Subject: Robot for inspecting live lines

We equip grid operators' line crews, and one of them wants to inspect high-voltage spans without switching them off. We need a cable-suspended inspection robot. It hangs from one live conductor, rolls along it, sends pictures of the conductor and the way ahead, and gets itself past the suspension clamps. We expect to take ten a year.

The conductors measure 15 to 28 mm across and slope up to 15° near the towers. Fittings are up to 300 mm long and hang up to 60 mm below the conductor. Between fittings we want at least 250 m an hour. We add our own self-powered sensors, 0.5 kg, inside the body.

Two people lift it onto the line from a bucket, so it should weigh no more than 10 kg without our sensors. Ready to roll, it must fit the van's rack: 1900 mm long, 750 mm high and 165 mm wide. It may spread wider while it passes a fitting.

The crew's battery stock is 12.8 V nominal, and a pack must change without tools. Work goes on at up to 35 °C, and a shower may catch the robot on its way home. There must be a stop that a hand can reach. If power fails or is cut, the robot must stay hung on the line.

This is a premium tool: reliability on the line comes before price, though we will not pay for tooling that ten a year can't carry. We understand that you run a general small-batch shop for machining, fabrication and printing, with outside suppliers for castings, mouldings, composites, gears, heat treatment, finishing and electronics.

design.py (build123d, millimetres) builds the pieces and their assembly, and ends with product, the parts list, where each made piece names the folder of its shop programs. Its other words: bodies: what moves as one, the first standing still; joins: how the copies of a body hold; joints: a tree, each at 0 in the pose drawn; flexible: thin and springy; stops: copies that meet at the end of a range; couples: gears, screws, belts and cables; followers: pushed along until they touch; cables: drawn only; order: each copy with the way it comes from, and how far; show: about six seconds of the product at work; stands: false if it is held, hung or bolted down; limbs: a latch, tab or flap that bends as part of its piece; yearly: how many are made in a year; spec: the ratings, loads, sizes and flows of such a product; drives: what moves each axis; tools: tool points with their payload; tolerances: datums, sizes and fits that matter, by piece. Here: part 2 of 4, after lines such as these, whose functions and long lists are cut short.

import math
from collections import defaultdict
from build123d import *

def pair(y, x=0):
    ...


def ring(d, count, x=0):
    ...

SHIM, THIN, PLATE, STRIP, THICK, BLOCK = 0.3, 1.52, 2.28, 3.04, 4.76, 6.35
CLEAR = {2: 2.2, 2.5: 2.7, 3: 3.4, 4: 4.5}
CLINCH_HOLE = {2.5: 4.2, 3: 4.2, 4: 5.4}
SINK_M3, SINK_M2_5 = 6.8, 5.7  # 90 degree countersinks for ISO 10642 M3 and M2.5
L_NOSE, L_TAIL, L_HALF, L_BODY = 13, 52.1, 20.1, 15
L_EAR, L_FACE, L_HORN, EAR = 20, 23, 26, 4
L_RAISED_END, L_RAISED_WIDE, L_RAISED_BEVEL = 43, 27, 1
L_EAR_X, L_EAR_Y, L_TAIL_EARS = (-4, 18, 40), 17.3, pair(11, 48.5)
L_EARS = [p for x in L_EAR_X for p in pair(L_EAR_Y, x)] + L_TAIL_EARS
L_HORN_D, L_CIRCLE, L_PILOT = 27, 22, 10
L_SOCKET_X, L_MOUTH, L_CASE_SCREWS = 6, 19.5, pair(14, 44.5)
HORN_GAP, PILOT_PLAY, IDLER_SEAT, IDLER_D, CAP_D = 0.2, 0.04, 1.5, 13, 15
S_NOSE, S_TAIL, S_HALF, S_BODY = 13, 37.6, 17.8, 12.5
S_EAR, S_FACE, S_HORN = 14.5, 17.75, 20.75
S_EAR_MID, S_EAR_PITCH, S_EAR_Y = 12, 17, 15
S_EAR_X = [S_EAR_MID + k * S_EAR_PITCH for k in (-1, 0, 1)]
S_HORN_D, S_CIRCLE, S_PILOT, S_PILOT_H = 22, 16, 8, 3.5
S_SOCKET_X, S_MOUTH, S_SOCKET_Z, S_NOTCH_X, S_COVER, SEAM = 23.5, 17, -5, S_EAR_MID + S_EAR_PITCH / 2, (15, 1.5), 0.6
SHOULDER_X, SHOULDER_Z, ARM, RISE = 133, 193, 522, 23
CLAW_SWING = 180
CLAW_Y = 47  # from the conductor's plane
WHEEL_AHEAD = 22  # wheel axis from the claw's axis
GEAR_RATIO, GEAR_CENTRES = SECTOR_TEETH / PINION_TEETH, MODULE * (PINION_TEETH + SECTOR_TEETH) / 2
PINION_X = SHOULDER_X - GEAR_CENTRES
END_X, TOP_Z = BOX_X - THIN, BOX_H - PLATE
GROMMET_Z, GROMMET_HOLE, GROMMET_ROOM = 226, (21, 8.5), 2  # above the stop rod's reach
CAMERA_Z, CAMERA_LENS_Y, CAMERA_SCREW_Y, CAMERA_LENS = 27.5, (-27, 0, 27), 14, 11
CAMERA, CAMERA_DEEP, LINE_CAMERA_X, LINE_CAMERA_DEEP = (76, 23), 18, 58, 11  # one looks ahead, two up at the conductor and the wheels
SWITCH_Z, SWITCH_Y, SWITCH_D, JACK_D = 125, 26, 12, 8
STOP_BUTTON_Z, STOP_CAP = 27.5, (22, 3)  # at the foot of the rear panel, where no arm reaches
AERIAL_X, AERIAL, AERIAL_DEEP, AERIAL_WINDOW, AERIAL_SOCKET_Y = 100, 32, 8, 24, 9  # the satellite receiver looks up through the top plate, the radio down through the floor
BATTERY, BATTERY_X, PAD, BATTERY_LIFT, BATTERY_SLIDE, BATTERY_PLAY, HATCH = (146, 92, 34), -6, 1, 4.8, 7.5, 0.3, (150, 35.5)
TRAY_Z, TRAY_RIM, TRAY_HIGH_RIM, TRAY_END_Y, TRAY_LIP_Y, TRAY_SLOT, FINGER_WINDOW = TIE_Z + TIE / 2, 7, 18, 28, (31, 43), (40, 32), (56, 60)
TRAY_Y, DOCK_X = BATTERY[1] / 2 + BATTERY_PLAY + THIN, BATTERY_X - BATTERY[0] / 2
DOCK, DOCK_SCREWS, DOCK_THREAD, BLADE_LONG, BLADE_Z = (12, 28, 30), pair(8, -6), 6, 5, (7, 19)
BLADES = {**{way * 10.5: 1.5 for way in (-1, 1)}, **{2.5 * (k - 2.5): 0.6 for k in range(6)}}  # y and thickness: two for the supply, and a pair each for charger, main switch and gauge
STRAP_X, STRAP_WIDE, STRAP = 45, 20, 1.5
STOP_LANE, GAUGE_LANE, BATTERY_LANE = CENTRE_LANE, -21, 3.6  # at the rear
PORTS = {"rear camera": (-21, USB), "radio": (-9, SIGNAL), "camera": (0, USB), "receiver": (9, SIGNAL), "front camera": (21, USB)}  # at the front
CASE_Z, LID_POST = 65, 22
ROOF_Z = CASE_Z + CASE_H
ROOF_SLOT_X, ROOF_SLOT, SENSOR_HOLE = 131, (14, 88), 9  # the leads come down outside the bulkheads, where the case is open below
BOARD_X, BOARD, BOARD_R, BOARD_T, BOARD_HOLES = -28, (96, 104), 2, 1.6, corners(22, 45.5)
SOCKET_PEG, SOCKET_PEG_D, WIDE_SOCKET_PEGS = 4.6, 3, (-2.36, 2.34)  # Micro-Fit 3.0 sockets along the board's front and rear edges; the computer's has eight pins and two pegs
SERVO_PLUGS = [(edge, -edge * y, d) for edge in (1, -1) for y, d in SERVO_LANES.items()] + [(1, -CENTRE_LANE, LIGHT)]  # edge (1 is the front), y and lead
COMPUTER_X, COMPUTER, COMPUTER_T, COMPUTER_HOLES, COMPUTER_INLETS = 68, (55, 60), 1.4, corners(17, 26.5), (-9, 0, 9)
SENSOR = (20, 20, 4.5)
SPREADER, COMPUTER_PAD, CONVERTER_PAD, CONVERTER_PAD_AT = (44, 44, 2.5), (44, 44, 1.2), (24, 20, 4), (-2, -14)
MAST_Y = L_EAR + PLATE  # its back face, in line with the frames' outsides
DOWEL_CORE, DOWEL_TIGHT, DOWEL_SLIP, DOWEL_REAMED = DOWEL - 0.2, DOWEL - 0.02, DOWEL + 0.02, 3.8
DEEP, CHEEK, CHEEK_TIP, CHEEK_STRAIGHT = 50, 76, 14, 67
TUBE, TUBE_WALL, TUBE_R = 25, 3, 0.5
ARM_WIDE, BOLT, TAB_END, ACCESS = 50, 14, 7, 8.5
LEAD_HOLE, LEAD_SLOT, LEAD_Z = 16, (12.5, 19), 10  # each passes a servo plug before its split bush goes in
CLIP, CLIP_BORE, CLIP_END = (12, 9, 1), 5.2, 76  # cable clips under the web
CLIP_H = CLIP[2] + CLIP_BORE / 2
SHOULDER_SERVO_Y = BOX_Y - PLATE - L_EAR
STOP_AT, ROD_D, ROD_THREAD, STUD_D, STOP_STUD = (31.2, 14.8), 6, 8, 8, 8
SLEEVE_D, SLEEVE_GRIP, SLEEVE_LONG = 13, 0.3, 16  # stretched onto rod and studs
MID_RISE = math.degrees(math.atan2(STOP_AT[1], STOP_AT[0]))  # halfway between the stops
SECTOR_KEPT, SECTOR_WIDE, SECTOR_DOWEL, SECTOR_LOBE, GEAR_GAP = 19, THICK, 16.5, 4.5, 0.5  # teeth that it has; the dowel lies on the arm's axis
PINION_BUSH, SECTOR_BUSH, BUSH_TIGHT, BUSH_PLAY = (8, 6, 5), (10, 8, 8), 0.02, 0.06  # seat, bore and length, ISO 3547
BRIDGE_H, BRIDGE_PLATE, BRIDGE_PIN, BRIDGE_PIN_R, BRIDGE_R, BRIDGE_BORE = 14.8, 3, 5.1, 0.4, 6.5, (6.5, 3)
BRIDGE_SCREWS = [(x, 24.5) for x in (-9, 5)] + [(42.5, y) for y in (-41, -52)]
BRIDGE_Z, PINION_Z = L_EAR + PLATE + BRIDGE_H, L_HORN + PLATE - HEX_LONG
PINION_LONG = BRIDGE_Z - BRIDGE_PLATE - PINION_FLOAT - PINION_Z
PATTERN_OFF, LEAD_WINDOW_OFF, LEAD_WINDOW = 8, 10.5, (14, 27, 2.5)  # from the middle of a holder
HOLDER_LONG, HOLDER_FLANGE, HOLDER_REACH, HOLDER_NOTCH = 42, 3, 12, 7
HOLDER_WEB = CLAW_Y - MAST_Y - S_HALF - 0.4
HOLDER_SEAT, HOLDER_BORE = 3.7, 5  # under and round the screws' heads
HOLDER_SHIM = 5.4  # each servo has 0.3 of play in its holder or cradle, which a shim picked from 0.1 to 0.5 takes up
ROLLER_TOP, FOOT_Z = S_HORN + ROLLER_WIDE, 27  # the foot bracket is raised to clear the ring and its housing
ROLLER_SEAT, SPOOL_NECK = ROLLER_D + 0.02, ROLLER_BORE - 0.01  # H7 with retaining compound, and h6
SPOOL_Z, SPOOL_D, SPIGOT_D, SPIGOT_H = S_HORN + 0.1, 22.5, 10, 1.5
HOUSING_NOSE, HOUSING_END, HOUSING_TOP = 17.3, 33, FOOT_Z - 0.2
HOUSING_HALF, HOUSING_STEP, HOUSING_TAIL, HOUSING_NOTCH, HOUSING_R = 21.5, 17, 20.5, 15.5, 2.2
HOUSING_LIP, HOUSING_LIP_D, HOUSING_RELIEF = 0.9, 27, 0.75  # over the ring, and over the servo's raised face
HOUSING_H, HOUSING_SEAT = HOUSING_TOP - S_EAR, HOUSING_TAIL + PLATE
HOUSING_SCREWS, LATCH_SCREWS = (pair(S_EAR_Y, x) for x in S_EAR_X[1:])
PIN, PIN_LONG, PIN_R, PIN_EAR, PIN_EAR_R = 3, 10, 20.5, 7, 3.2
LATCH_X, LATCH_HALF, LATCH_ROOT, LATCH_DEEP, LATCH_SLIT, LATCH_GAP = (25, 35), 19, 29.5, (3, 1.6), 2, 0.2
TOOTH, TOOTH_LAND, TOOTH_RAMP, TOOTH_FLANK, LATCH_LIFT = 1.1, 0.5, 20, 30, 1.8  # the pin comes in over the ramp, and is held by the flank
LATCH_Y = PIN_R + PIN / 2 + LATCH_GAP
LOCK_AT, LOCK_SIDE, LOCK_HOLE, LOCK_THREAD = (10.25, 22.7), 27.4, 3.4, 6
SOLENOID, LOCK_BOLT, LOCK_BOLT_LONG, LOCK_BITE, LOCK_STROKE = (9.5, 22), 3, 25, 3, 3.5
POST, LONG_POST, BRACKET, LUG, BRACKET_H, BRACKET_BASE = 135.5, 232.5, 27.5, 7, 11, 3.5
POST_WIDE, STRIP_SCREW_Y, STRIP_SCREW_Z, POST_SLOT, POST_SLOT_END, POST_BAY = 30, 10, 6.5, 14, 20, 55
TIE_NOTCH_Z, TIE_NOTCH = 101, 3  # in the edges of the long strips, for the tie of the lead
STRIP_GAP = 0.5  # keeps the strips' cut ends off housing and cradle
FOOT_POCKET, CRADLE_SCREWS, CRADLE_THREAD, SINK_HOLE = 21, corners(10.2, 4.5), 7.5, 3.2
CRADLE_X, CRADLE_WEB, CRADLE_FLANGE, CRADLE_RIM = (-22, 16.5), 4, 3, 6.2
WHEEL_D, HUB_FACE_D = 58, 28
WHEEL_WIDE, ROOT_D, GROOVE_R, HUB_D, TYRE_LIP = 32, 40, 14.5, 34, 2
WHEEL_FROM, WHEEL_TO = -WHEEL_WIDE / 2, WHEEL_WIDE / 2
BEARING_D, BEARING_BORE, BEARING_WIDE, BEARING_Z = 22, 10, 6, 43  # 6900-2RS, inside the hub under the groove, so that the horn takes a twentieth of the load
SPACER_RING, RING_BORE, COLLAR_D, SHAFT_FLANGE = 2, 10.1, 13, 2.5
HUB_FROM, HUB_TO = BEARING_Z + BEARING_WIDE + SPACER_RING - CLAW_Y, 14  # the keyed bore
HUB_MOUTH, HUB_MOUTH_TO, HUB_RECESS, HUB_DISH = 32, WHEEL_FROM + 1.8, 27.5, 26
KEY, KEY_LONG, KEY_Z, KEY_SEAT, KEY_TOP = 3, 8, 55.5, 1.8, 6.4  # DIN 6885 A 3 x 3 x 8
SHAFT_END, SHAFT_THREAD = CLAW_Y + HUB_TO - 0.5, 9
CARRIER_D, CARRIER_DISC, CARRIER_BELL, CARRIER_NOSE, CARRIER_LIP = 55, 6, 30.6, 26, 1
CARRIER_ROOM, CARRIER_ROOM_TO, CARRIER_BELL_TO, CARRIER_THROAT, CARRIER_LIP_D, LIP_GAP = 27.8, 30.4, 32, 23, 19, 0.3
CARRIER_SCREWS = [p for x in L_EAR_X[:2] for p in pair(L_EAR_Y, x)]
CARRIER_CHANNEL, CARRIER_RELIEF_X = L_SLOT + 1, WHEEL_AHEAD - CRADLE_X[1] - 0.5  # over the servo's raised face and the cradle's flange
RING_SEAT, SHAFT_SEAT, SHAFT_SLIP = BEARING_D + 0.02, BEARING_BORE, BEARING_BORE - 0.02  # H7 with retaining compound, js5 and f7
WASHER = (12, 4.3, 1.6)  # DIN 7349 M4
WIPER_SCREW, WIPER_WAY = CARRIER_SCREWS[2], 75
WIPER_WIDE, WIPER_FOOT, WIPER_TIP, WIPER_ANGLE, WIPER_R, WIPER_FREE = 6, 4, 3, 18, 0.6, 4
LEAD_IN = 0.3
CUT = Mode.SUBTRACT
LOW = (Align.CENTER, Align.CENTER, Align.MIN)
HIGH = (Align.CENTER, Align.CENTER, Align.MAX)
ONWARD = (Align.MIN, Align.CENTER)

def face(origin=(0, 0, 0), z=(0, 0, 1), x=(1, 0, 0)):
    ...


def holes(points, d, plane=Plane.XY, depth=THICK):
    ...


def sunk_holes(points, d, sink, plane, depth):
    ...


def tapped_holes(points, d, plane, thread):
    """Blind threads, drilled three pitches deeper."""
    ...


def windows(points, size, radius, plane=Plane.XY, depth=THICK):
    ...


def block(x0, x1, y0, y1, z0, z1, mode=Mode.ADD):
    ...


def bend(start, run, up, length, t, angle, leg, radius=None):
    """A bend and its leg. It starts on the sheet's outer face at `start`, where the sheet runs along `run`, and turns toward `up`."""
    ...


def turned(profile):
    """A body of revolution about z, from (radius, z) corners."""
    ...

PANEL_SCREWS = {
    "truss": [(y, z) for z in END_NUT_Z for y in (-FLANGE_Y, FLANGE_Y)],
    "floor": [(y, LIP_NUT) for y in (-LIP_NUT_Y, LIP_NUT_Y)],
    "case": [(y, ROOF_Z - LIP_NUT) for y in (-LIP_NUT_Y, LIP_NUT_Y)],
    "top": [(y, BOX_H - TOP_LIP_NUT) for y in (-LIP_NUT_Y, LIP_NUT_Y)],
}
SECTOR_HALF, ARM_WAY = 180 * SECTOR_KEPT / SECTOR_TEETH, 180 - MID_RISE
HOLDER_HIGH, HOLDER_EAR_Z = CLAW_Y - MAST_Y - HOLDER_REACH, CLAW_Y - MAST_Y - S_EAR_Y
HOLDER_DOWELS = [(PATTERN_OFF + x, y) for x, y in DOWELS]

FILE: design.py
def make_servo_holder():
    """y down, z from its back toward the swing servo, whose inner ears lie between its flanges: against the upper one, with the shim on the lower."""
    with BuildPart() as part:
        Box(HOLDER_LONG, 2 * (S_EAR + HOLDER_FLANGE), HOLDER_HIGH, align=LOW)
        with Locations((0, 0, HOLDER_WEB)):
            with Locations((0, SHIM / 2)):
                Box(HOLDER_LONG, 2 * S_EAR + SHIM, HOLDER_HIGH, align=LOW, mode=CUT)
            with GridLocations(S_EAR_PITCH, 1, 2, 1):
                Box(HOLDER_NOTCH, HOLDER_LONG, HOLDER_HIGH, align=LOW, mode=CUT)
        windows([(-LEAD_WINDOW_OFF, 0)], LEAD_WINDOW[:2], LEAD_WINDOW[2], depth=HOLDER_WEB)
        with Locations((0, 0, HOLDER_WEB)), Locations(*ring(S_CIRCLE, 4, PATTERN_OFF)):
            CounterBoreHole(CLEAR[2.5] / 2, HOLDER_BORE / 2, HOLDER_WEB - HOLDER_SEAT, HOLDER_WEB)
        sunk_holes([(x, -y) for x, y in HOLDER_DOWELS], DOWEL_SLIP, DOWEL_SLIP + 2 * LEAD_IN, face(z=(0, 0, -1)), HOLDER_WEB)
        holes([(x - S_EAR_MID, HOLDER_EAR_Z) for x in S_EAR_X], CLEAR[2.5], Plane.XZ, HOLDER_LONG)
    return part.part


def shim(long, wide, screws):
    with BuildPart() as part:
        with BuildSketch():
            RectangleRounded(long, wide, 1)
        extrude(amount=SHIM)
        holes([(x, 0) for x in screws], CLEAR[2.5])
    return part.part


def make_holder_shim():
    return shim(HOLDER_LONG, HOLDER_SHIM, [x - S_EAR_MID for x in S_EAR_X])


# ---------------------------------------------------------------- claw

def housing_plan(lock=False):
    with BuildSketch() as sketch:
        Circle(HOUSING_NOSE)
        with Locations((PIN / 2, 0)):
            Rectangle(HOUSING_END - PIN / 2, 2 * HOUSING_HALF, align=ONWARD)
        fillet([v for v in sketch.vertices() if abs(v.X - PIN / 2) < 0.01 and abs(v.Y) < HOUSING_NOSE], HOUSING_R)
        with Locations((S_NOTCH_X, HOUSING_HALF)):
            RectangleRounded(HOLDER_NOTCH, 2 * (HOUSING_HALF - HOUSING_NOTCH), HOUSING_R, mode=CUT)
        if lock:
            with Locations((PIN / 2, 0)):
                Rectangle(HOUSING_STEP - PIN / 2, LOCK_SIDE, align=(Align.MIN, Align.MIN))
            fillet(sketch.vertices().group_by(Axis.Y)[-1], HOUSING_R)
    return sketch.sketch


def make_swing_housing(lock=False):
    """z from the servo's ears. It stands on the holder's flange at -y and on a foot of its own at +y, where the lead comes up; the ring centres it."""
    with BuildPart() as part:
        extrude(housing_plan(lock), HOUSING_H)
        block(-HOUSING_END, HOUSING_END, -HOUSING_HALF, HOLDER_REACH, 0, HOLDER_FLANGE, CUT)
        block(-HOUSING_END, HOUSING_END, -HOLDER_REACH, HOLDER_REACH, 0, HOLDER_FLANGE + HOUSING_RELIEF, CUT)
        block(HOUSING_STEP, HOUSING_END, -HOUSING_HALF, HOUSING_HALF, HOUSING_TAIL - S_EAR, HOUSING_H, CUT)
        with Locations(face(z=(0, 0, -1))):
            CounterBoreHole(HOUSING_LIP_D / 2, ROLLER_SEAT / 2, HOUSING_H - HOUSING_LIP, HOUSING_H)
        with Locations((0, 0, HOUSING_H)), Locations(*HOUSING_SCREWS):
            CounterBoreHole(CLEAR[2.5] / 2, HOLDER_BORE / 2, HOUSING_TOP - HOUSING_SEAT, HOUSING_H)
        holes(LATCH_SCREWS, CLEAR[2.5], depth=HOUSING_H)
    return part.part


def make_mirrored_swing_housing():
    with BuildPart() as part:
        add(make_swing_housing())
        mirror(about=Plane.XZ, mode=Mode.REPLACE)
    return part.part


def make_lock_housing():
    """The centre claw's: its foot is wider, and is tapped for the solenoid."""
    with BuildPart() as part:
        add(make_swing_housing(lock=True))
        holes([LOCK_AT], LOCK_THREAD, depth=HOUSING_H)
    return part.part


def make_latch_spring():
    """A bar across the housing's tail, and a tapered arm whose tooth lies against the pin; it is turned over for the inner claws."""
    (first, last), (root, tip) = LATCH_X, LATCH_DEEP
    a = math.radians(TOOTH_FLANK)
    flank = (LATCH_Y - PIN_R) / math.tan(a) - PIN / 2 / math.sin(a)
    crest = flank - TOOTH / math.tan(a)
    land = crest - TOOTH_LAND
    end, inside = land - TOOTH / math.tan(math.radians(TOOTH_RAMP)), LATCH_Y - LATCH_SLIT
    with BuildPart() as part:
        with BuildSketch() as sketch:
            with BuildLine():
                Polyline((LATCH_ROOT, inside), (first, inside), (first, -LATCH_HALF), (last, -LATCH_HALF), (last, LATCH_Y + root), (LATCH_ROOT, LATCH_Y + root), (end, LATCH_Y + tip),
                         (end, LATCH_Y), (land, LATCH_Y - TOOTH), (crest, LATCH_Y - TOOTH), (flank, LATCH_Y), (LATCH_ROOT, LATCH_Y))
                RadiusArc((LATCH_ROOT, LATCH_Y), (LATCH_ROOT, inside), LATCH_SLIT / 2)
            make_face()
            fillet([v for v in sketch.vertices() if v.X in LATCH_X], 1.5)
        extrude(amount=PLATE)
        holes(LATCH_SCREWS, CLEAR[2.5])
    return part.part


SPOOL_H, SPOOL_SHOULDER, SPIGOT = FOOT_Z - SPOOL_Z, ROLLER_TOP - SPOOL_Z, SPIGOT_D - PILOT_PLAY
SPOOL_BELOW = [(SPOOL_NECK - 2 * LEAD_IN, 0), (SPOOL_NECK, LEAD_IN), (SPOOL_NECK, SPOOL_SHOULDER), (SPOOL_D, SPOOL_SHOULDER), (SPOOL_D, SPOOL_H)]
SPOOL_ABOVE = [(SPIGOT - 2 * LEAD_IN, SPOOL_H + SPIGOT_H), (SPIGOT, SPOOL_H + SPIGOT_H - LEAD_IN), (SPIGOT, SPOOL_H)]


def make_swing_spool():
    """It centres ring and foot bracket on the horn's pilot, and its shoulder clamps the inner ring."""
    with BuildPart() as part:
        turned(radii([*SPOOL_BELOW, *SPOOL_ABOVE[::-1], (S_PILOT, SPOOL_H + SPIGOT_H), (S_PILOT, LEAD_IN), (S_PILOT + 2 * LEAD_IN, 0)]))
        holes(ring(S_CIRCLE, 4), CLEAR[2], depth=SPOOL_H)
    return part.part


def lugged_bracket(plan):
    """A base with two lugs, to which the post strips are screwed."""
    extrude(plan, BRACKET_H)
    with Locations((0, 0, BRACKET_BASE)):
        Box(BRACKET - 2 * LUG, 2 * POST_WIDE, BRACKET_H, align=LOW, mode=CUT)
    holes([(y, STRIP_SCREW_Z) for y in (-STRIP_SCREW_Y, STRIP_SCREW_Y)], 3, Plane.YZ, BRACKET)


def foot_plan(lock=False):
    with BuildSketch() as sketch:
        Rectangle(BRACKET, POST_WIDE)
        if lock:
            with Locations((-PIN_EAR / 2, 0)):
                Rectangle((BRACKET + PIN_EAR) / 2, LOCK_SIDE, align=(Align.MIN, Align.MIN))
            fillet(sketch.vertices().group_by(Axis.Y)[-1], PIN_EAR_R)
        else:
            SlotCenterPoint((0, PIN_R / 2), (0, PIN_R), PIN_EAR)
        fillet([v for v in sketch.vertices() if abs(v.Y - POST_WIDE / 2) < 0.01 and abs(v.X) < PIN_EAR], PIN_EAR_R)
    return sketch.sketch


PIN_HOLE = PIN - 0.02  # reamed for a press fit


def make_foot_bracket(lock=False):
    with BuildPart() as part:
        lugged_bracket(foot_plan(lock))
        with Locations((0, 0, BRACKET_BASE)):
            Cylinder(FOOT_POCKET / 2, BRACKET_H, align=LOW, mode=CUT)
        sunk_holes([(0, 0)], SPIGOT_D, SPIGOT_D + 2 * LEAD_IN, face(z=(0, 0, -1)), BRACKET_H)
        holes(ring(S_CIRCLE, 4), CLEAR[2])
        holes([(0, PIN_R)], PIN_HOLE)
    return part.part


def make_lock_bracket():
    """The centre claw's foot: one lug runs on over the solenoid, and has the hole for its bolt."""
    with BuildPart() as part:
        add(make_foot_bracket(lock=True))
        sunk_holes([(0, 0)], LOCK_HOLE, LOCK_HOLE + 2 * LEAD_IN, face((*LOCK_AT, 0), (0, 0, -1)), BRACKET_H)
    return part.part


def make_head_bracket():
    with BuildSketch() as plan:
        Rectangle(BRACKET, POST_WIDE)
    with BuildPart() as part:
        lugged_bracket(plan.sketch)
        tapped_holes(CRADLE_SCREWS, 3, face(z=(0, 0, -1)), CRADLE_THREAD)
    return part.part


def strip_screws(long):
    return [p for x in (STRIP_SCREW_Z, long - STRIP_SCREW_Z) for p in pair(STRIP_SCREW_Y, x)]


def post_strip(long):
    """x along the post, z outward."""
    count = round((long - 2 * POST_SLOT_END) / POST_BAY)
    pitch = (long - 2 * POST_SLOT_END + 6) / count
    with BuildPart() as part:
        with BuildSketch():
            with Locations((long / 2, 0)):
                RectangleRounded(long - 2 * STRIP_GAP, POST_WIDE, 2)
                with GridLocations(pitch, 1, count, 1):
                    SlotOverall(pitch - 6, POST_SLOT, mode=CUT)
        extrude(amount=STRIP)
        sunk_holes(strip_screws(long), SINK_HOLE, SINK_M3, Plane.XY.offset(STRIP), STRIP)
    return part.part


def make_post_strip():
    return post_strip(POST)


def make_long_post_strip():
    with BuildPart() as part:
        add(post_strip(LONG_POST))
        holes(pair((POST_WIDE + TIE_NOTCH) / 2 - 1, TIE_NOTCH_Z), TIE_NOTCH)
    return part.part


CRADLE_EARS = [(WHEEL_AHEAD - x, CRADLE_WEB + L_HALF - L_EAR_Y) for x in L_EAR_X[1:]]


def make_servo_cradle():
    """The wheel servo lies on its web, with two ears of its horn's face against one flange, and the shim at the other."""
    with BuildPart() as part:
        block(*CRADLE_X, -L_EAR - CRADLE_FLANGE, L_EAR + CRADLE_FLANGE, 0, CRADLE_WEB + CRADLE_RIM)
        block(*CRADLE_X, -L_EAR, L_EAR + SHIM, CRADLE_WEB, CRADLE_WEB + CRADLE_RIM, CUT)
        sunk_holes(CRADLE_SCREWS, SINK_HOLE, SINK_M3, Plane.XY.offset(CRADLE_WEB), CRADLE_WEB)
        holes(CRADLE_EARS, CLEAR[2.5], Plane.XZ, L_TAIL)
    return part.part


CRADLE_SHIM_X = sum(L_EAR_X[1:]) / 2


def make_cradle_shim():
    return shim(L_EAR_X[2] - L_EAR_X[1] + HOLDER_SHIM, HOLDER_SHIM, [x - CRADLE_SHIM_X for x in L_EAR_X[1:]])


# Turned outlines, as (diameter, z) from the end that is cut first
BEARING_TOP, DISC_TOP, FLANGE_TOP = BEARING_Z + BEARING_WIDE, L_EAR + CARRIER_DISC, L_HORN + SHAFT_FLANGE
SEAT_TOP = BEARING_TOP + LIP_GAP
CARRIER_TOP = SEAT_TOP + CARRIER_LIP
CARRIER_OUTSIDE = [(CARRIER_NOSE - 2 * LEAD_IN, CARRIER_TOP), (CARRIER_NOSE, CARRIER_TOP - LEAD_IN), (CARRIER_NOSE, CARRIER_BELL_TO), (CARRIER_BELL, CARRIER_BELL_TO),
                   (CARRIER_BELL, DISC_TOP), (CARRIER_D - 2 * LEAD_IN, DISC_TOP), (CARRIER_D, DISC_TOP - LEAD_IN), (CARRIER_D, L_EAR)]
CARRIER_INSIDE = [(CARRIER_ROOM, L_EAR), (CARRIER_ROOM, CARRIER_ROOM_TO), (CARRIER_THROAT, CARRIER_ROOM_TO), (CARRIER_THROAT, BEARING_Z - 1), (RING_SEAT, BEARING_Z - 0.5),
                  (RING_SEAT, SEAT_TOP), (CARRIER_LIP_D, SEAT_TOP), (CARRIER_LIP_D, CARRIER_TOP)]
SHAFT_OUTSIDE = [(SHAFT_SLIP - 1, SHAFT_END), (SHAFT_SLIP, SHAFT_END - 0.5), (SHAFT_SLIP, BEARING_TOP + 0.5), (SHAFT_SEAT, BEARING_TOP), (SHAFT_SEAT, BEARING_Z),
                 (COLLAR_D, BEARING_Z), (COLLAR_D, FLANGE_TOP), (L_HORN_D, FLANGE_TOP), (L_HORN_D, L_HORN)]
SHAFT_INSIDE = [(L_PILOT + 2 * LEAD_IN, L_HORN), (L_PILOT, L_HORN + LEAD_IN), (L_PILOT, FLANGE_TOP)]
HUB_OUTSIDE = [(HUB_FACE_D, WHEEL_TO), (HUB_FACE_D, WHEEL_TO - TYRE_LIP), (HUB_D, WHEEL_TO - TYRE_LIP), (HUB_D, WHEEL_FROM)]
HUB_INSIDE = [(HUB_MOUTH, WHEEL_FROM), (HUB_MOUTH, HUB_MOUTH_TO), (HUB_RECESS, HUB_MOUTH_TO), (HUB_RECESS, HUB_FROM), (BEARING_BORE + 2 * LEAD_IN, HUB_FROM),
              (BEARING_BORE, HUB_FROM + LEAD_IN), (BEARING_BORE, HUB_TO)]


def radii(outline):
    return [(d / 2, z) for d, z in outline]


def make_bearing_carrier():
    """In the wheel servo's coordinates: it stands on four ears, bridges the horn and reaches into the hub; the bearing centres it."""
    with BuildPart() as part:
        turned(radii(CARRIER_OUTSIDE + CARRIER_INSIDE))
        block(-CARRIER_D, CARRIER_D, -CARRIER_CHANNEL / 2, CARRIER_CHANNEL / 2, L_EAR, L_FACE + HORN_GAP, CUT)
        block(CARRIER_RELIEF_X, CARRIER_D, 0, CARRIER_D, L_EAR, L_EAR + CRADLE_FLANGE, CUT)
        holes(CARRIER_SCREWS, CLEAR[2.5], Plane.XY.offset(DISC_TOP), CARRIER_DISC)
    return part.part


def make_wheel_shaft():
    """Flanged to the horn and centred on its pilot."""
    with BuildPart() as part:
        turned(radii([(0, SHAFT_END), *SHAFT_OUTSIDE, *SHAFT_INSIDE, (0, FLANGE_TOP)]))
        with BuildSketch(face((BEARING_BORE / 2 - KEY_SEAT, 0, KEY_Z), (1, 0, 0), (0, 0, 1))):
            SlotOverall(KEY_LONG, KEY)
        extrude(amount=KEY, mode=CUT)
        holes(ring(L_CIRCLE, 4), CLEAR[2.5], Plane.XY.offset(L_HORN))
        tapped_holes([(0, 0)], 4, Plane.XY.offset(SHAFT_END), SHAFT_THREAD)
    return part.part


def make_spacer_ring():
    with BuildPart() as part:
        Cylinder(COLLAR_D / 2, SPACER_RING, align=LOW)
        Hole(RING_BORE / 2)
    return part.part


def make_wheel_hub():
    with BuildPart() as part:
        turned(radii([*HUB_OUTSIDE, *HUB_INSIDE, (HUB_DISH, HUB_TO), (HUB_DISH, WHEEL_TO)]))
        block(0, KEY_TOP, -KEY / 2, KEY / 2, HUB_FROM, HUB_TO, CUT)
    return part.part


def make_tyre():
    """Moulded on the hub: it grips the conductor, and passes the charging current to the wiper."""
    with BuildPart() as part:
        with BuildSketch(Plane.XZ):
            with BuildLine():
                Polyline(*radii([*HUB_OUTSIDE, (WHEEL_D, WHEEL_FROM), (WHEEL_D, WHEEL_TO)]), close=True)
            make_face()
            with Locations((ROOT_D / 2 + GROOVE_R, 0)):
                Circle(GROOVE_R, mode=CUT)
        revolve(axis=Axis.Z)
        fillet([e for e in part.edges().filter_by(GeomType.CIRCLE) if abs(e.radius - WHEEL_D / 2) < 0.01], 1)
    return part.part


def make_wiper():
    """x from its screw, z up from the carrier's disc; the crest of its second bend lies on the tyre."""
    a, crest = math.radians(WIPER_ANGLE), CLAW_Y + WHEEL_FROM - DISC_TOP
    leaf = (crest - SHIM - (2 * WIPER_R + SHIM) * (1 - math.cos(a))) / math.sin(a)
    run, down = Vector(math.cos(a), 0, math.sin(a)), Vector(math.sin(a), 0, -math.cos(a))
    with BuildPart() as part:
        with BuildSketch():
            Circle(WIPER_WIDE / 2)
            Rectangle(WIPER_FOOT, WIPER_WIDE, align=ONWARD)
        extrude(amount=SHIM)
        bend((WIPER_FOOT, 0, 0), (1, 0, 0), (0, 0, 1), WIPER_WIDE, SHIM, WIPER_ANGLE, leaf, WIPER_R)
        bend(Vector(WIPER_FOOT, 0, SHIM + WIPER_R) + down * WIPER_R + run * leaf, run, down, WIPER_WIDE, SHIM, 2 * WIPER_ANGLE, WIPER_TIP, WIPER_R)
        holes([(0, 0)], CLEAR[2.5])
    return part.part


# ---------------------------------------------------------------- bought units

def chamfered(nose, tail, half, at_nose, at_tail):
    (a, b), (c, d) = at_nose, at_tail
    side = [(-nose, half - b), (a - nose, half), (tail - c, half), (tail, half - d)]
    return [(x, -y) for x, y in side] + side[::-1]


def slab(outline, z0, z1):
    with BuildSketch(Plane.XY.offset(z0)) as sketch:
        Polygon(*outline, align=None)
    extrude(sketch.sketch, z1 - z0)

def bus_socket(x, mouth, z, along, across):
    """A keyed four-pin socket on a servo's side."""
    side = math.copysign(1, mouth)
    with Locations((x, mouth - side * 2.5, z)):
        Box(along, 5, across)
        with Locations((0, side, 0)):
            Box(along - 2, 3, across - 2, mode=CUT)
            with Locations((0, 0, across / 2 - 1)):
                Box(2, 3, 2, mode=CUT)


def make_large_servo():
    with BuildPart() as part:
        slab(chamfered(L_NOSE, L_TAIL - 6, L_BODY, (4, 4), (1, 1)), -L_EAR, L_EAR)
        slab(chamfered(L_NOSE, L_RAISED_END, L_RAISED_WIDE / 2, (4, 4), (2, 2)), -L_FACE, L_FACE)
        levels = part.edges().group_by(Axis.Z)
        chamfer(levels[0] + levels[-1], L_RAISED_BEVEL)
        for z in (-L_EAR, L_EAR - EAR):
            slab(chamfered(L_NOSE, L_TAIL, L_HALF, (6, 9), (7, 6)), z, z + EAR)
        for way in (-1, 1):
            with Locations(*[((a + b) / 2, y, way * L_EAR) for a, b in zip(L_EAR_X, L_EAR_X[1:]) for y in (-L_EAR_Y, L_EAR_Y)]):
                Box(13, 3.6, 3, mode=CUT)
            with Locations(face((0, 0, way * L_EAR), (0, 0, way))), Locations(*L_CASE_SCREWS):  # screw heads, flush in the tail's corners
                Cylinder(2.2, 1, align=HIGH, mode=CUT)
                Cylinder(1.8, 1, align=HIGH)
            bus_socket(L_SOCKET_X, way * L_MOUTH, 0, 10, 13)
        holes(L_EARS, 2.5, depth=L_FACE)
        holes([(0, 0)], 12.1, Plane.XY.offset(L_FACE), 8.1)
        holes([(0, 0)], IDLER_D, Plane.XY.offset(-L_FACE), IDLER_SEAT)
        holes([(0, 0)], 3, Plane.XY.offset(-L_FACE), 8)
    return part.part


def horn(face_z, top, d, pilot, high):
    """The outside of a horn and its pilot boss, from the bottom up."""
    r = (pilot - PILOT_PLAY) / 2
    return [(d / 2, face_z + HORN_GAP), (d / 2, top), (r, top), (r, top + high - LEAD_IN), (r - LEAD_IN, top + high)]


def make_large_horn():
    with BuildPart() as part:
        turned([(0, L_FACE - 8), (6, L_FACE - 8), (6, L_FACE + HORN_GAP), *horn(L_FACE, L_HORN, L_HORN_D, L_PILOT, PLATE),
                (3, L_HORN + PLATE), (3, L_HORN + 1), (0, L_HORN + 1)])
        holes(ring(L_CIRCLE, 8), 2.5, Plane.XY.offset(L_HORN))
    return part.part


def make_idler_horn():
    with BuildPart() as part:
        turned([(3.03, L_FACE + HORN_GAP), *horn(L_FACE, L_HORN, L_HORN_D, L_PILOT, PLATE), (4.1, L_HORN + PLATE), (4.1, L_HORN), (3.03, L_HORN)])
        holes(ring(L_CIRCLE, 8), 2.5, Plane.XY.offset(L_HORN))
    return part.part


IDLER_TOP = L_HORN + 1.5


def make_idler_hub():
    with BuildPart() as part:
        turned([(1.6, L_FACE - IDLER_SEAT), (6.4, L_FACE - IDLER_SEAT), (6.4, L_FACE + 0.1), (3, L_FACE + 0.1), (3, L_HORN + 0.05), (4, L_HORN + 0.05), (4, IDLER_TOP), (1.6, IDLER_TOP)])
    return part.part


def make_servo_cap():
    """In the idler's seat on the back of a wheel servo."""
    with BuildPart() as part:
        turned(radii([(0, -IDLER_SEAT), (IDLER_D, -IDLER_SEAT), (IDLER_D, 0), (CAP_D, 0), (CAP_D, 0.4), (CAP_D - 1, 0.9), (0, 0.9)]))
        with Locations((0, 0, 0.9)):
            Box(IDLER_D - 4, 1.2, 0.6, align=HIGH, mode=CUT)
    return part.part


S_EARS = [p for x in S_EAR_X for p in pair(S_EAR_Y, x)]


def make_small_servo():
    with BuildPart() as part:
        for z in (-S_EAR, S_EAR - EAR):
            slab(chamfered(S_NOSE, S_TAIL, S_HALF, (4.5, 7), (4.5, 5)), z, z + EAR)
        with Locations((S_EAR_MID, 0)), GridLocations(S_EAR_PITCH, 2 * S_HALF, 2, 2):
            Box(HOLDER_NOTCH, 2 * (S_HALF - S_BODY), 2 * S_FACE, mode=CUT)
        slab(chamfered(S_NOSE, S_TAIL - 4, S_BODY, (2, 2), (1, 1)), -S_EAR, S_EAR)
        slab(chamfered(S_NOSE, S_TAIL - 6, HOLDER_REACH - 0.5, (3, 3), (2, 2)), -S_FACE, S_FACE)
        for way in (-1, 1):
            x, z = S_COVER  # the seam of the cover round each socket
            block(x, x + SEAM, way * S_BODY, way * (S_BODY - SEAM), EAR - S_EAR, z, CUT)
            block(x, S_TAIL, way * S_BODY, way * (S_BODY - SEAM), z, z + SEAM, CUT)
            block(S_NOTCH_X, S_NOTCH_X + SEAM, way * S_BODY, way * (S_BODY - SEAM), z, S_EAR - EAR, CUT)
            bus_socket(S_SOCKET_X, way * S_MOUTH, S_SOCKET_Z, 13, 7)
        holes(S_EARS + pair(8.5, S_TAIL - 2.2), 2.5, depth=S_FACE)
        holes([(0, 0)], 10.1, Plane.XY.offset(S_FACE), 6.1)
    return part.part


def make_small_horn():
    top = S_HORN + S_PILOT_H
    with BuildPart() as part:
        turned([(0, S_FACE - 6), (5, S_FACE - 6), (5, S_FACE + HORN_GAP), *horn(S_FACE, S_HORN, S_HORN_D, S_PILOT, S_PILOT_H), (2.75, top), (2.75, top + 2.5), (0, top + 2.5)])
        holes(ring(S_CIRCLE, 8), 2, Plane.XY.offset(S_HORN))
    return part.part


def tube(outer, inner, long, z=0):
    with BuildPart() as part:
        turned([(inner / 2, z), (outer / 2, z), (outer / 2, z + long), (inner / 2, z + long)])
    return part.part


def make_wrapped_bush(seat, bore, long):
    return tube(seat + BUSH_TIGHT, bore, long)


def make_pin(d, long):
    with BuildPart() as part:
        Cylinder(d / 2, long, align=LOW)
        chamfer(part.edges().filter_by(GeomType.CIRCLE), LEAD_IN)
    return part.part


LOCK_NOSE, LOCK_BOLT_Z = HOUSING_H - 0.3, FOOT_Z + LOCK_BITE - LOCK_BOLT_LONG - S_EAR


def make_solenoid():
    """z = 0 is the shoulder under its threaded nose; its lead comes out at the bottom."""
    (d, long), bore, floor = SOLENOID, LOCK_BOLT + 0.06, LOCK_BOLT_Z - LOCK_STROKE
    with BuildPart() as part:
        turned(radii([(0, -long), (d - 1, -long), (d, 0.5 - long), (d, 0), (LOCK_THREAD, 0), (LOCK_THREAD, LOCK_NOSE - 0.5), (LOCK_THREAD - 1, LOCK_NOSE), (bore, LOCK_NOSE), (bore, floor), (0, floor)]))
        with Locations((0, 0, -long)), GridLocations(d + 0.5, 1, 2, 1):  # flats for an 8 mm spanner
            Box(2, d, 5, align=LOW, mode=CUT)
    return part.part


def make_gap_pad(size):
    with BuildPart() as part:
        Box(*size, align=LOW)
    return part.part


def make_key():
    with BuildPart() as part:
        with BuildSketch():
            SlotOverall(KEY_LONG, KEY)
        extrude(amount=KEY)
    return part.part


def make_power_board():
    with BuildPart() as part:
        with BuildSketch():
            RectangleRounded(*BOARD, BOARD_R)
        extrude(amount=BOARD_T)
        holes(BOARD_HOLES, 3.2)
        holes([(edge * (BOARD[0] / 2 - SOCKET_PEG), y) for edge, y, *_ in [*SERVO_PLUGS, (-1, STOP_LANE), *[(1, y) for y in WIDE_SOCKET_PEGS]]], SOCKET_PEG_D)
    return part.part


def make_computer():
    """The processor lies on the board's back under a copper spreader, toward the case's roof; the sockets are on the side that the lid opens."""
    long, wide = COMPUTER
    with BuildPart() as part:
        with BuildSketch():
            RectangleRounded(long, wide, 3)
        extrude(amount=COMPUTER_T)
        holes(COMPUTER_HOLES, CLEAR[2.5])
        Box(*SPREADER, align=HIGH)
        with Locations((0, 0, COMPUTER_T)):
            for way, lanes in ((1, [y for y, _ in PORTS.values()]), (-1, COMPUTER_INLETS)):  # latching sockets: USB in front; I2C, supply and SMBus behind
                with Locations(*[(way * (long / 2 - 3), y) for y in lanes]):
                    Box(6, 8, 4.6, align=LOW)
                    with Locations((way * 3, 0, 0.6)):
                        Box(6, 6.6, 3.4, align=LOW, mode=CUT)
            Box(30, 19.5, 3, align=LOW)  # shield over memory and USB hub
    return part.part


def make_battery():
    with BuildPart() as part:
        Box(*BATTERY, align=LOW)
        fillet(part.edges().filter_by(Axis.X), 3)
        for y, thick in BLADES.items():
            with Locations((-BATTERY[0] / 2, y)):
                Box(2 * BLADE_LONG + 1, thick + 2 * BATTERY_PLAY, BLADE_Z[1], align=LOW, mode=CUT)
    return part.part


def make_dock():
    """The origin lies on the tray, in the face that the pack meets; the leads are crimped in from behind, and potted."""
    long, wide, high = DOCK
    with BuildPart() as part:
        block(-long, 0, -wide / 2, wide / 2, 0, high)
        for y, thick in BLADES.items():
            block(0, BLADE_LONG, y - thick / 2, y + thick / 2, *BLADE_Z)
        chamfer(part.edges().filter_by(Axis.Z).group_by(Axis.X)[-1], 0.2)
        holes(DOCK_SCREWS, 3, depth=DOCK_THREAD)
    return part.part


def make_strap():
    """Round battery and tray; z = 0 is the tray's underside."""
    top, wide = THIN + PAD + BATTERY[2], BATTERY[1] / 2
    with BuildPart() as part:
        with BuildSketch(Plane.YZ):
            inside = [(-TRAY_Y, 0), (TRAY_Y, 0), (TRAY_Y, TRAY_RIM), (wide, top), (-wide, top), (-TRAY_Y, TRAY_HIGH_RIM)]
            Polygon(*inside, align=None)
            offset(amount=STRAP)
            Polygon(*inside, align=None, mode=CUT)
        extrude(amount=STRAP_WIDE / 2, both=True)
    return part.part


def make_camera(deep, wall):
    """z = 0 lies on the inside of a wall, and the lenses end flush with its outside."""
    with BuildPart() as part:
        with BuildSketch():
            RectangleRounded(*CAMERA, 5)
        extrude(amount=-deep)
        with Locations(*[(x, 0) for x in CAMERA_LENS_Y]):
            Cylinder(CAMERA_LENS / 2, wall, align=LOW)
            with Locations((0, 0, wall)):
                Cone(2, CAMERA_LENS / 2 - 1, 1, align=HIGH, mode=CUT)
        holes([(-CAMERA_SCREW_Y, 0), (CAMERA_SCREW_Y, 0)], 3, depth=6)
    return part.part


def make_aerial_module(wall):
    """z = 0 lies on the inside of a wall, and the patch ends flush with its outside."""
    with BuildPart() as part:
        Box(AERIAL, AERIAL, AERIAL_DEEP, align=HIGH)
        with BuildSketch():
            RectangleRounded(AERIAL_WINDOW, AERIAL_WINDOW, 2)
        extrude(amount=wall)
        with Locations((AERIAL / 2, AERIAL_SOCKET_Y, -AERIAL_DEEP / 2)):  # latching USB socket
            Box(6, 6.6, 3.4, mode=CUT)
    return part.part


def make_inertial_sensor():
    """It has no socket: a flat lead is moulded into the boss that reaches down through the case's roof, and is plugged in at the computer."""
    with BuildPart() as part:
        Box(*SENSOR, align=LOW)
        chamfer(part.edges().group_by(Axis.Z)[-1], 0.6)
        Cylinder(SENSOR_HOLE / 2 - 0.2, THIN, align=HIGH)
    return part.part


def button_with(head):
    with BuildPart() as part:
        turned([(0, -16), (4, -16), (4, -12), (SWITCH_D / 2, -12), (SWITCH_D / 2, 0), *head])
    return part.part


def make_main_switch():
    return button_with([(8, 0), (8, 0.8), (7, 1.6), (5, 1.6), (5, 1.2), (0, 1.2)])


def make_stop_button():
    across, high = STOP_CAP
    return button_with([(8, 0), (8, 1), (across / 2, 1), (across / 2, high - 1), (across / 2 - 3, high), (0, high)])


def make_jack():
    with BuildPart() as part:
        turned([(0, -13), (3.25, -13), (3.25, -8), (JACK_D / 2, -8), (JACK_D / 2, 0), (5, 0), (5, 2), (2.9, 2), (2.9, -7), (1, -7), (1, 0), (0, 0)])
    return part.part


def oblong_liner(size, wall, layers):
    """Lines a slot; each layer has its z, its height and how far it stands beyond the slot."""
    long, wide, turn = max(size), min(size), 90 * (size[1] > size[0])
    with BuildPart() as part:
        for z, high, more in layers:
            with BuildSketch(Plane.XY.offset(z)):
                SlotOverall(long + 2 * more, wide + 2 * more, rotation=turn)
                SlotOverall(long - 2 * wall, wide - 2 * wall, rotation=turn, mode=CUT)
            extrude(amount=high)
    return part.part


def make_grommet():
    return oblong_liner(GROMMET_HOLE, 1.5, ((-1.5, 1.5, 1), (0, THIN, 0), (THIN, 1.5, 1)))


def make_oval_bush(size, plate):
    return oblong_liner(size, 0.9, ((-plate - 1, 1, 0.4), (-plate, plate, 0), (0, 0.6, 0.6)))


def make_short_bush():
    r, long = LEAD_HOLE / 2, TUBE_WALL
    with BuildPart() as part:
        turned([(r - 0.9, -long - 1), (r - 0.3, -long - 1), (r + 0.4, -long), (r, -long), (r, 0), (r + 0.6, 0), (r + 0.6, 0.6), (r - 0.9, 0.6)])
    return part.part


def make_blanking_plug(hole, wall):
    r = hole / 2
    with BuildPart() as part:
        turned([(0, wall - 0.6), (r - 1, wall - 0.6), (r - 1, -1), (r - 0.3, -1), (r + 0.4, 0), (r, 0), (r, wall), (r + 1, wall), (r + 1, wall + 0.6), (0, wall + 0.6)])
    return part.part


def make_clip():
    """The cable runs along x."""
    with BuildPart() as part:
        with BuildSketch(Plane.YZ):
            with Locations((0, CLIP_H)):
                Circle(CLIP_BORE / 2 + 0.8)
                Circle(CLIP_BORE / 2, mode=CUT)
                Rectangle(0.7 * CLIP_BORE, CLIP_BORE, align=(Align.CENTER, Align.MIN), mode=CUT)
        extrude(amount=CLIP[0] / 4, both=True)
        Box(*CLIP, align=LOW)
    return part.part


def make_edge_trim():
    long, wide = ROOF_SLOT
    with BuildPart() as part:
        for z, high, more in ((-1, 1, 2), (0, THIN, 0), (THIN, 1, 2)):
            with BuildSketch(Plane.XY.offset(z)):
                RectangleRounded(long + more, wide + more, 6 + more / 2)
                RectangleRounded(long - 2, wide - 2, 5, mode=CUT)
            extrude(amount=high)
    return part.part


CAP_HEAD = {2: (3.8, 1.5), 2.5: (4.5, 2), 3: (5.5, 2.5), 4: (7, 3)}  # across the head, key
BUTTON_HEAD = {2.5: (4.7, 1.4, 1.5), 3: (5.7, 1.65, 2), 4: (7.6, 2.2, 2.5)}  # across, high, key
SUNK_HEAD = {2.5: (5.6, 1.5), 3: (6.72, 2)}  # across, key


def screw(d, long, head, top, key):
    with BuildPart() as part:
        turned([(0, -long), (0.38 * d, -long), (d / 2, 0.12 * d - long), *head, (0, top)])
        with BuildSketch(Plane.XY.offset(top)):
            RegularPolygon(key / 2, 6, major_radius=False)
        extrude(amount=-0.4 * d, mode=CUT)
    return part.part


def make_cap_screw(d, long):
    across, key = CAP_HEAD[d]
    return screw(d, long, [(d / 2, 0), (across / 2, 0), (across / 2, 0.9 * d), (across / 2 - 0.1 * d, d)], d, key)


def make_button_screw(d, long):
    across, high, key = BUTTON_HEAD[d]
    return screw(d, long, [(d / 2, 0), (across / 2, 0), (across / 2, 0.15 * high), (0.4 * across, 0.6 * high), (0.22 * across, high)], high, key)


def make_sunk_screw(d, long):
    across, key = SUNK_HEAD[d]
    return screw(d, long, [(d / 2, (d - across) / 2), (across / 2, 0)], 0, key)


def make_clinch_nut(d, across, high):
    with BuildPart() as part:
        turned([(d / 2, -0.9), (CLINCH_HOLE[d] / 2, -0.9), (CLINCH_HOLE[d] / 2, 0), (across / 2, 0), (across / 2, high), (d / 2, high)])
    return part.part


def make_nut(d, flats, high):
    with BuildPart() as part:
        with BuildSketch():
            RegularPolygon(flats / 2, 6, major_radius=False)
            Circle(d / 2, mode=CUT)
        extrude(amount=high)
    return part.part


def make_stud():
    with BuildPart() as part:
        Cylinder(1.5, 8, align=LOW)
    return part.part


# ---------------------------------------------------------------- where each copy goes, in the order of assembly
# Every screw is set with medium threadlocker; only that of the wheel screws, which turn both ways, is listed as a join
# Screwed faces are masked from the anodising, so that the metal of each link is one conductor

places, bodies, joins, joints, drives, couples, stops, limbs, followers = defaultdict(list), defaultdict(list, box=[]), [], [], [], [], [], [], []
UP, DOWN = (0, 0, 1), (0, 0, -1)


def at(origin=(0, 0, 0), z=(0, 0, 1), x=(1, 0, 0)):
    return face(origin, z, x).location


def spot(frame, point=(0, 0, 0)):
    return [round(v, 3) for v in (frame * Pos(*point)).position]


def way_of(frame, way):
    return [round(v, 6) for v in (frame * Pos(*way)).position - frame.position]


def fit(piece, body, *frames):
    first = len(places[piece]) + 1
    places[piece] += frames
    names = [f"{piece}-{first + k}" for k in range(len(frames))]
    bodies[body] += names
    return names


def put(names, frame=Pos(), way=UP, travel=60):
    return {"put": names, "from": way_of(frame, way), "travel": travel}


def spread(piece, body, frame, points=((0, 0),), travel=16, way=UP):
    """Copies at these points of a face, each coming in along its normal."""
    return put(fit(piece, body, *[frame * Pos(*p) for p in points]), frame, way, travel)


def joined(step, to, how):
    joins.extend([name, to, how] for name in step["put"])
    return step


def aside(name, steps, frame, way, travel):
    """A group built on the bench, and the step that fits it."""
    return [{"group": name, "steps": steps}, put(["@" + name], frame, way, travel)]


def servo(size, frame, case_body, horn_body, turn=0):
    return fit(f"{size} servo", case_body, frame) + fit(f"{size} horn", horn_body, frame * Rot(0, 0, turn))


def axis(name, on, moves, frame, way, unit, stall, rpm, span=(), meeting=None):
    """The servos' maker rates them at a fifth of their stall torque. The two copies of `meeting` stop the joint at both ends of its span."""
    span = sorted(round(angle, 1) for angle in span)
    joints.append({"name": name, "type": "hinge", "on": on, "moves": moves, "at": spot(frame), "axis": way_of(frame, way), **({"range": span} if span else {})})
    stops.extend({"joint": name, "at": angle, "between": meeting} for angle in span)
    drives.append({"joint": name, "by": unit, "rated": round(stall / 5, 1), "peak": round(stall, 1), "speed": rpm * 6, "brake": False})


def stop_rises(edge):
    """The arm's two angles at which its sleeves meet a face that stands so far from the pivot; the controller keeps between -20 and 70."""
    turn = math.acos((edge + SLEEVE_D / 2) / math.hypot(*STOP_AT))
    return [MID_RISE + way * math.degrees(turn) for way in (-1, 1)]


L_STALL, L_RPM, S_STALL, S_RPM, GEAR_EFFICIENCY = 8.4, 45, 2.5, 55, 0.9
# A shoulder's two servos are given the same current, and the near one reads the arm's angle. Its drive names the geared one and has the torque of both
SHOULDER_STALL = L_STALL * (1 + GEAR_RATIO * GEAR_EFFICIENCY)
BACK = Rot(180, 0, 0)


def wheel_servo_place(long):
    return at((WHEEL_AHEAD, 0, long + CRADLE_WEB + L_HALF), (0, -1, 0), (-1, 0, 0))


def latch(name, on, frame, side, pin):
    place = frame * Pos(0, 0, HOUSING_TAIL) if side > 0 else frame * Pos(0, 0, HOUSING_SEAT) * BACK
    spring = fit("Latch spring", on, place)
    limbs.append({"name": name, "of": spring[0], "box": [[-LATCH_HALF, PIN_R, -1], [LATCH_ROOT, LATCH_Y + 2 * LATCH_DEEP[0], PLATE + 1]],
                  "at": spot(place, (LATCH_ROOT, LATCH_Y + LATCH_DEEP[0] / 2, PLATE / 2)), "axis": way_of(place, DOWN), "range": [0, LATCH_LIFT]})
    followers.append({"joint": name, "between": [name, pin], "toward": -1})
    return [put(spring, frame, (0, side, 0), 50), spread("Button M2.5x12", on, frame * Pos(0, 0, HOUSING_SEAT), LATCH_SCREWS)]


def lock(name, on, frame):
    """The solenoid is screwed into the housing on the bench; the claw turns only while its bolt is drawn."""
    place = frame * Pos(*LOCK_AT, S_EAR)
    unit = fit("Lock solenoid", on, place) + fit("Lock bolt", name, place * Pos(0, 0, LOCK_BOLT_Z))
    joints[-1]["after"] = {name: LOCK_STROKE}
    joints.append({"name": name, "type": "slide", "on": on, "moves": name, "at": spot(place), "axis": way_of(place, DOWN), "range": [0, LOCK_STROKE]})
    drives.append({"joint": name, "by": unit, "rated": 0.5, "peak": 0.5, "speed": 100, "brake": False})
    return put(unit, frame, DOWN, 20)


def swing_drive(name, on, frame, side, steps, locked=False):
    """The swing servo in its holder, on `side` of the conductor, with its bearing, the claw's foot and the latch or lock. Gives the claw's frame."""
    claw, holder_row, at_height = name + " claw", -side * S_EAR_Y, lambda z: frame * Pos(0, 0, z)
    unit, root = servo("Small", frame, on, claw), at_height(FOOT_Z) * Rot(0, 0, 90 - 90 * side)
    rings = fit("Roller outer ring", on, at_height(S_HORN)) + fit("Roller inner ring", claw, at_height(S_HORN))
    housing = joined(spread("Lock housing" if locked else "Swing housing" if side > 0 else "Mirrored swing housing", on, at_height(S_EAR)), rings[0], "glue")
    foot = spread("Lock bracket" if locked else "Foot bracket", claw, root)
    pin = joined(spread("Stop pin", claw, root * Pos(0, PIN_R, BRACKET_BASE - PIN_LONG), way=DOWN), foot["put"][0], "press")
    axis(claw, on, claw, root, (0, 0, side), unit, S_STALL, S_RPM, (0, CLAW_SWING), pin["put"] + housing["put"])  # the wheel swings over the servo's tail
    bearing = [housing, put(rings, frame, DOWN, 16), spread("Swing spool", claw, at_height(SPOOL_Z))]
    if locked:
        bearing.append(lock(name + " lock", on, frame))
    steps += [put(unit, frame, (0, side, 0), 50), spread("Holder shim", on, at_height(-S_EAR - SHIM), [(S_EAR_MID, holder_row)], 50, (1, 0, 0)),
              spread("Button M2.5x6", on, at_height(-S_EAR - HOLDER_FLANGE) * BACK, [(x, -holder_row) for x in S_EAR_X]),
              *aside(name + " bearing", bearing, frame, UP, 40),
              spread("Button M2.5x12", on, at_height(HOUSING_SEAT), HOUSING_SCREWS), *aside(name + " foot", [foot, pin], root, UP, 20),
              spread("Screw M2x12", claw, root * Pos(0, 0, BRACKET_BASE), ring(S_CIRCLE, 4), 24)]
    steps += [spread("Screw M2.5x10", on, at_height(HOUSING_TAIL), LATCH_SCREWS)] if locked else latch(name + " latch", on, frame, side, pin["put"][0])
    return root


def claw(name, root, long, strip):
    """Post, head and wheel, built on the bench and lowered over the foot bracket."""
    body, wheel = name + " claw", name + " wheel"
    head, motor = root * Pos(0, 0, long), root * wheel_servo_place(long)
    along = lambda z: motor * Pos(0, 0, z)
    unit = servo("Large", motor, body, wheel)
    steps = [spread("Head bracket", body, head * BACK), spread("Servo cradle", body, head, travel=20), spread("Sunk M3x10", body, head * Pos(0, 0, CRADLE_WEB), CRADLE_SCREWS, 20),
             put(unit, head, UP, 30), spread("Button M2.5x6", body, along(L_EAR + CRADLE_FLANGE), [(L_EAR_X[2], L_EAR_Y)]),
             spread("Cradle shim", body, along(-L_EAR - SHIM), [(CRADLE_SHIM_X, L_EAR_Y)], 40, (1, 0, 0)),
             spread("Button M2.5x6", body, motor * BACK * Pos(0, 0, L_EAR + CRADLE_FLANGE), [(x, -L_EAR_Y) for x in L_EAR_X[1:]]),
             joined(spread("Servo cap", body, along(-L_FACE) * BACK), unit[0], "press")]
    shaft = spread("Wheel shaft", wheel, motor)
    steps += [shaft, spread("Button M2.5x5", wheel, along(FLANGE_TOP), ring(L_CIRCLE, 4), 35)]
    rings = fit("Bearing outer ring", body, along(BEARING_Z)) + fit("Bearing inner ring", wheel, along(BEARING_Z))
    steps += [put(rings, motor, UP, 30), joined(spread("Bearing carrier", body, motor, travel=40), rings[0], "glue"),
              spread("Screw M2.5x10", body, along(DISC_TOP), [p for p in CARRIER_SCREWS if p != WIPER_SCREW], 40),
              spread("Wiper", body, along(DISC_TOP) * Pos(*WIPER_SCREW) * Rot(0, 0, WIPER_WAY), travel=40), spread("Screw M2.5x10", body, along(DISC_TOP + SHIM), [WIPER_SCREW], 40),
              spread("Spacer ring", wheel, along(BEARING_TOP), travel=20),
              spread("Key", wheel, motor * at((BEARING_BORE / 2 - KEY_SEAT, 0, KEY_Z), (1, 0, 0), (0, 0, 1)), travel=30)]
    hub = spread("Wheel hub", wheel, along(CLAW_Y))
    tyre = joined({"put": fit("Tyre", wheel, along(CLAW_Y)), "in_place": "poured"}, hub["put"][0], "overmould")
    steps += aside(name + " tyred wheel", [hub, tyre], motor, UP, 30)
    steps += [spread("Wheel washer", wheel, along(CLAW_Y + HUB_TO)),
              joined(spread("Wheel screw", wheel, along(CLAW_Y + HUB_TO + WASHER[2]), travel=22), shaft["put"][0], "glue")]
    last = []
    for way in (-1, 1):
        side = root * at((way * BRACKET / 2, 0, 0), (way, 0, 0), UP)
        steps += [spread(strip, body, side, travel=40), spread("Sunk M3x10", body, side * Pos(0, 0, STRIP), strip_screws(long)[2:])]
        last.append(spread("Sunk M3x10", body, side * Pos(0, 0, STRIP), strip_screws(long)[:2]))
    axis(wheel, body, wheel, motor, [0, 0, way_of(motor, UP)[1]], unit, L_STALL, L_RPM)  # positive rolls toward the front
    return aside(name + " post", steps, root, UP, 30) + last


def cheek_with_nuts(piece, body, frame, out=0):
    plate = spread(piece, body, frame)
    nuts = spread("Clinch nut M4", body, frame * at((CHEEK - PLATE, 0, BOLT - L_HORN - out), (-1, 0, 0), DOWN), pair(BOLT), 8)
    return [plate, joined(nuts, plate["put"][0], "press")]


def cheek(name, body, frame, side, fitted=()):
    """A fork cheek with its two nuts and what else is fitted on the bench, screwed to a horn by all eight holes."""
    steps = cheek_with_nuts("Fork cheek" if side > 0 else "Mirrored fork cheek", body, frame)
    return aside(name, [*steps, *fitted], frame, UP, 30) + [spread("Screw M2.5x5", body, frame * Pos(0, 0, PLATE), ring(L_CIRCLE, 8))]


def sector_cheek(body, frame, side):
    """The sector takes its bush and dowel, and is screwed to the cheek from behind, on the bench. Gives the steps and the sector."""
    outside = frame * Pos(0, 0, PLATE + SECTOR_WIDE) * BACK
    sector = put(fit("Sector", body, (frame * Pos(0, 0, PLATE) if side > 0 else outside) * Rot(0, 0, -ARM_WAY)), frame)
    pressed = [joined(spread(piece, body, outside, [(x, 0)]), sector["put"][0], "press") for piece, x in (("Sector bush", 0), ("Dowel", SECTOR_DOWEL))]
    steps = [*cheek_with_nuts("Sector cheek", body, frame, GEAR_GAP), *aside(body + " sector", [sector, *pressed], frame, UP, 16), spread("Button M2.5x6", body, frame * BACK, ring(L_CIRCLE, 8))]
    return aside(body + " sector cheek", steps, frame, UP, 30), sector["put"][0]


def pinion_turn(way):
    return way * GEAR_RATIO * (RISE - MID_RISE)


def pinion_and_bridge(end, way, sector):
    """The pinion slides into mesh and into its driver; the bridge finds its place by both gears, and is then screwed down."""
    body, frame = end + " pinion", PINIONS[end]
    along = lambda z: frame * Pos(0, 0, z) * Rot(0, 0, pinion_turn(way))
    pinion = spread("Pinion", body, along(PINION_Z))
    bush = joined(spread("Pinion bush", body, along(PINION_Z + PINION_LONG - PINION_BUSH[2])), pinion["put"][0], "press")
    joints.append({"name": body, "type": "hinge", "on": "box", "moves": body, "at": spot(frame), "axis": way_of(ARMS[end], (0, -1, 0))})
    couples.append({"follows": body, "drive": end + " shoulder", "ratio": -GEAR_RATIO, "between": [pinion["put"][0], sector]})
    return [*aside(body, [pinion, bush], frame, UP, 16), spread("Gear bridge" if way > 0 else "Mirrored gear bridge", "box", frame * Pos(0, 0, BRIDGE_Z) * BACK, travel=24, way=DOWN),
            spread("Screw M3x16", "box", frame * Pos(0, 0, BRIDGE_Z - BRIDGE_BORE[1]), [(x, -way * y) for x, y in BRIDGE_SCREWS], 24)]


def stop_place(cheek_frame, side):
    return cheek_frame * Pos(STOP_AT[0], side * STOP_AT[1])


def side_of(frame, side, y):
    """A face at y on that side of a link, looking outward, with x along the link."""
    return frame * at((0, side * y, 0), (0, side, 0))


def holder_place(frame, x, side):
    return frame * at((x, side * MAST_Y, 0), (0, side, 0), (side, 0, 0))


ENDS = {"front": Rot(0, 0, 0), "rear": Rot(0, 0, 180)}
ARMS = {end: turn * Pos(SHOULDER_X, 0, SHOULDER_Z) * Rot(0, -RISE, 0) for end, turn in ENDS.items()}
WRISTS = {end: arm * Pos(ARM, 0, 0) * Rot(0, RISE, 0) for end, arm in ARMS.items()}
PANELS = {end: turn * at((END_X, 0, 0), (1, 0, 0), (0, 1, 0)) for end, turn in ENDS.items()}
WAYS = {"front": 1, "rear": -1}  # along x; also the side of each arm that is the far one
PINIONS = {end: at((way * PINION_X, SHOULDER_SERVO_Y, SHOULDER_Z), (0, 1, 0), (way, 0, 0)) for end, way in WAYS.items()}
roots, geared_servos, WORLD = {}, {}, Pos()
CASE, LID, TRAY = Pos(0, 0, ROOF_Z) * BACK, Pos(0, 0, CASE_Z + THIN) * BACK, Pos(0, 0, TRAY_Z)


def panel_screws(end, rows):
    return spread("Button M3x6", "box", PANELS[end] * Pos(0, 0, THIN), [p for row in rows for p in PANEL_SCREWS[row]])

def lip_nuts(row, t, sheet):
    inward = lambda panel: panel * Pos(0, 0, -t) * Rot(0, 180, 0)
    return [joined(spread("Clinch nut M3", "box", inward(panel), PANEL_SCREWS[row], 6), sheet, "press") for panel in PANELS.values()]
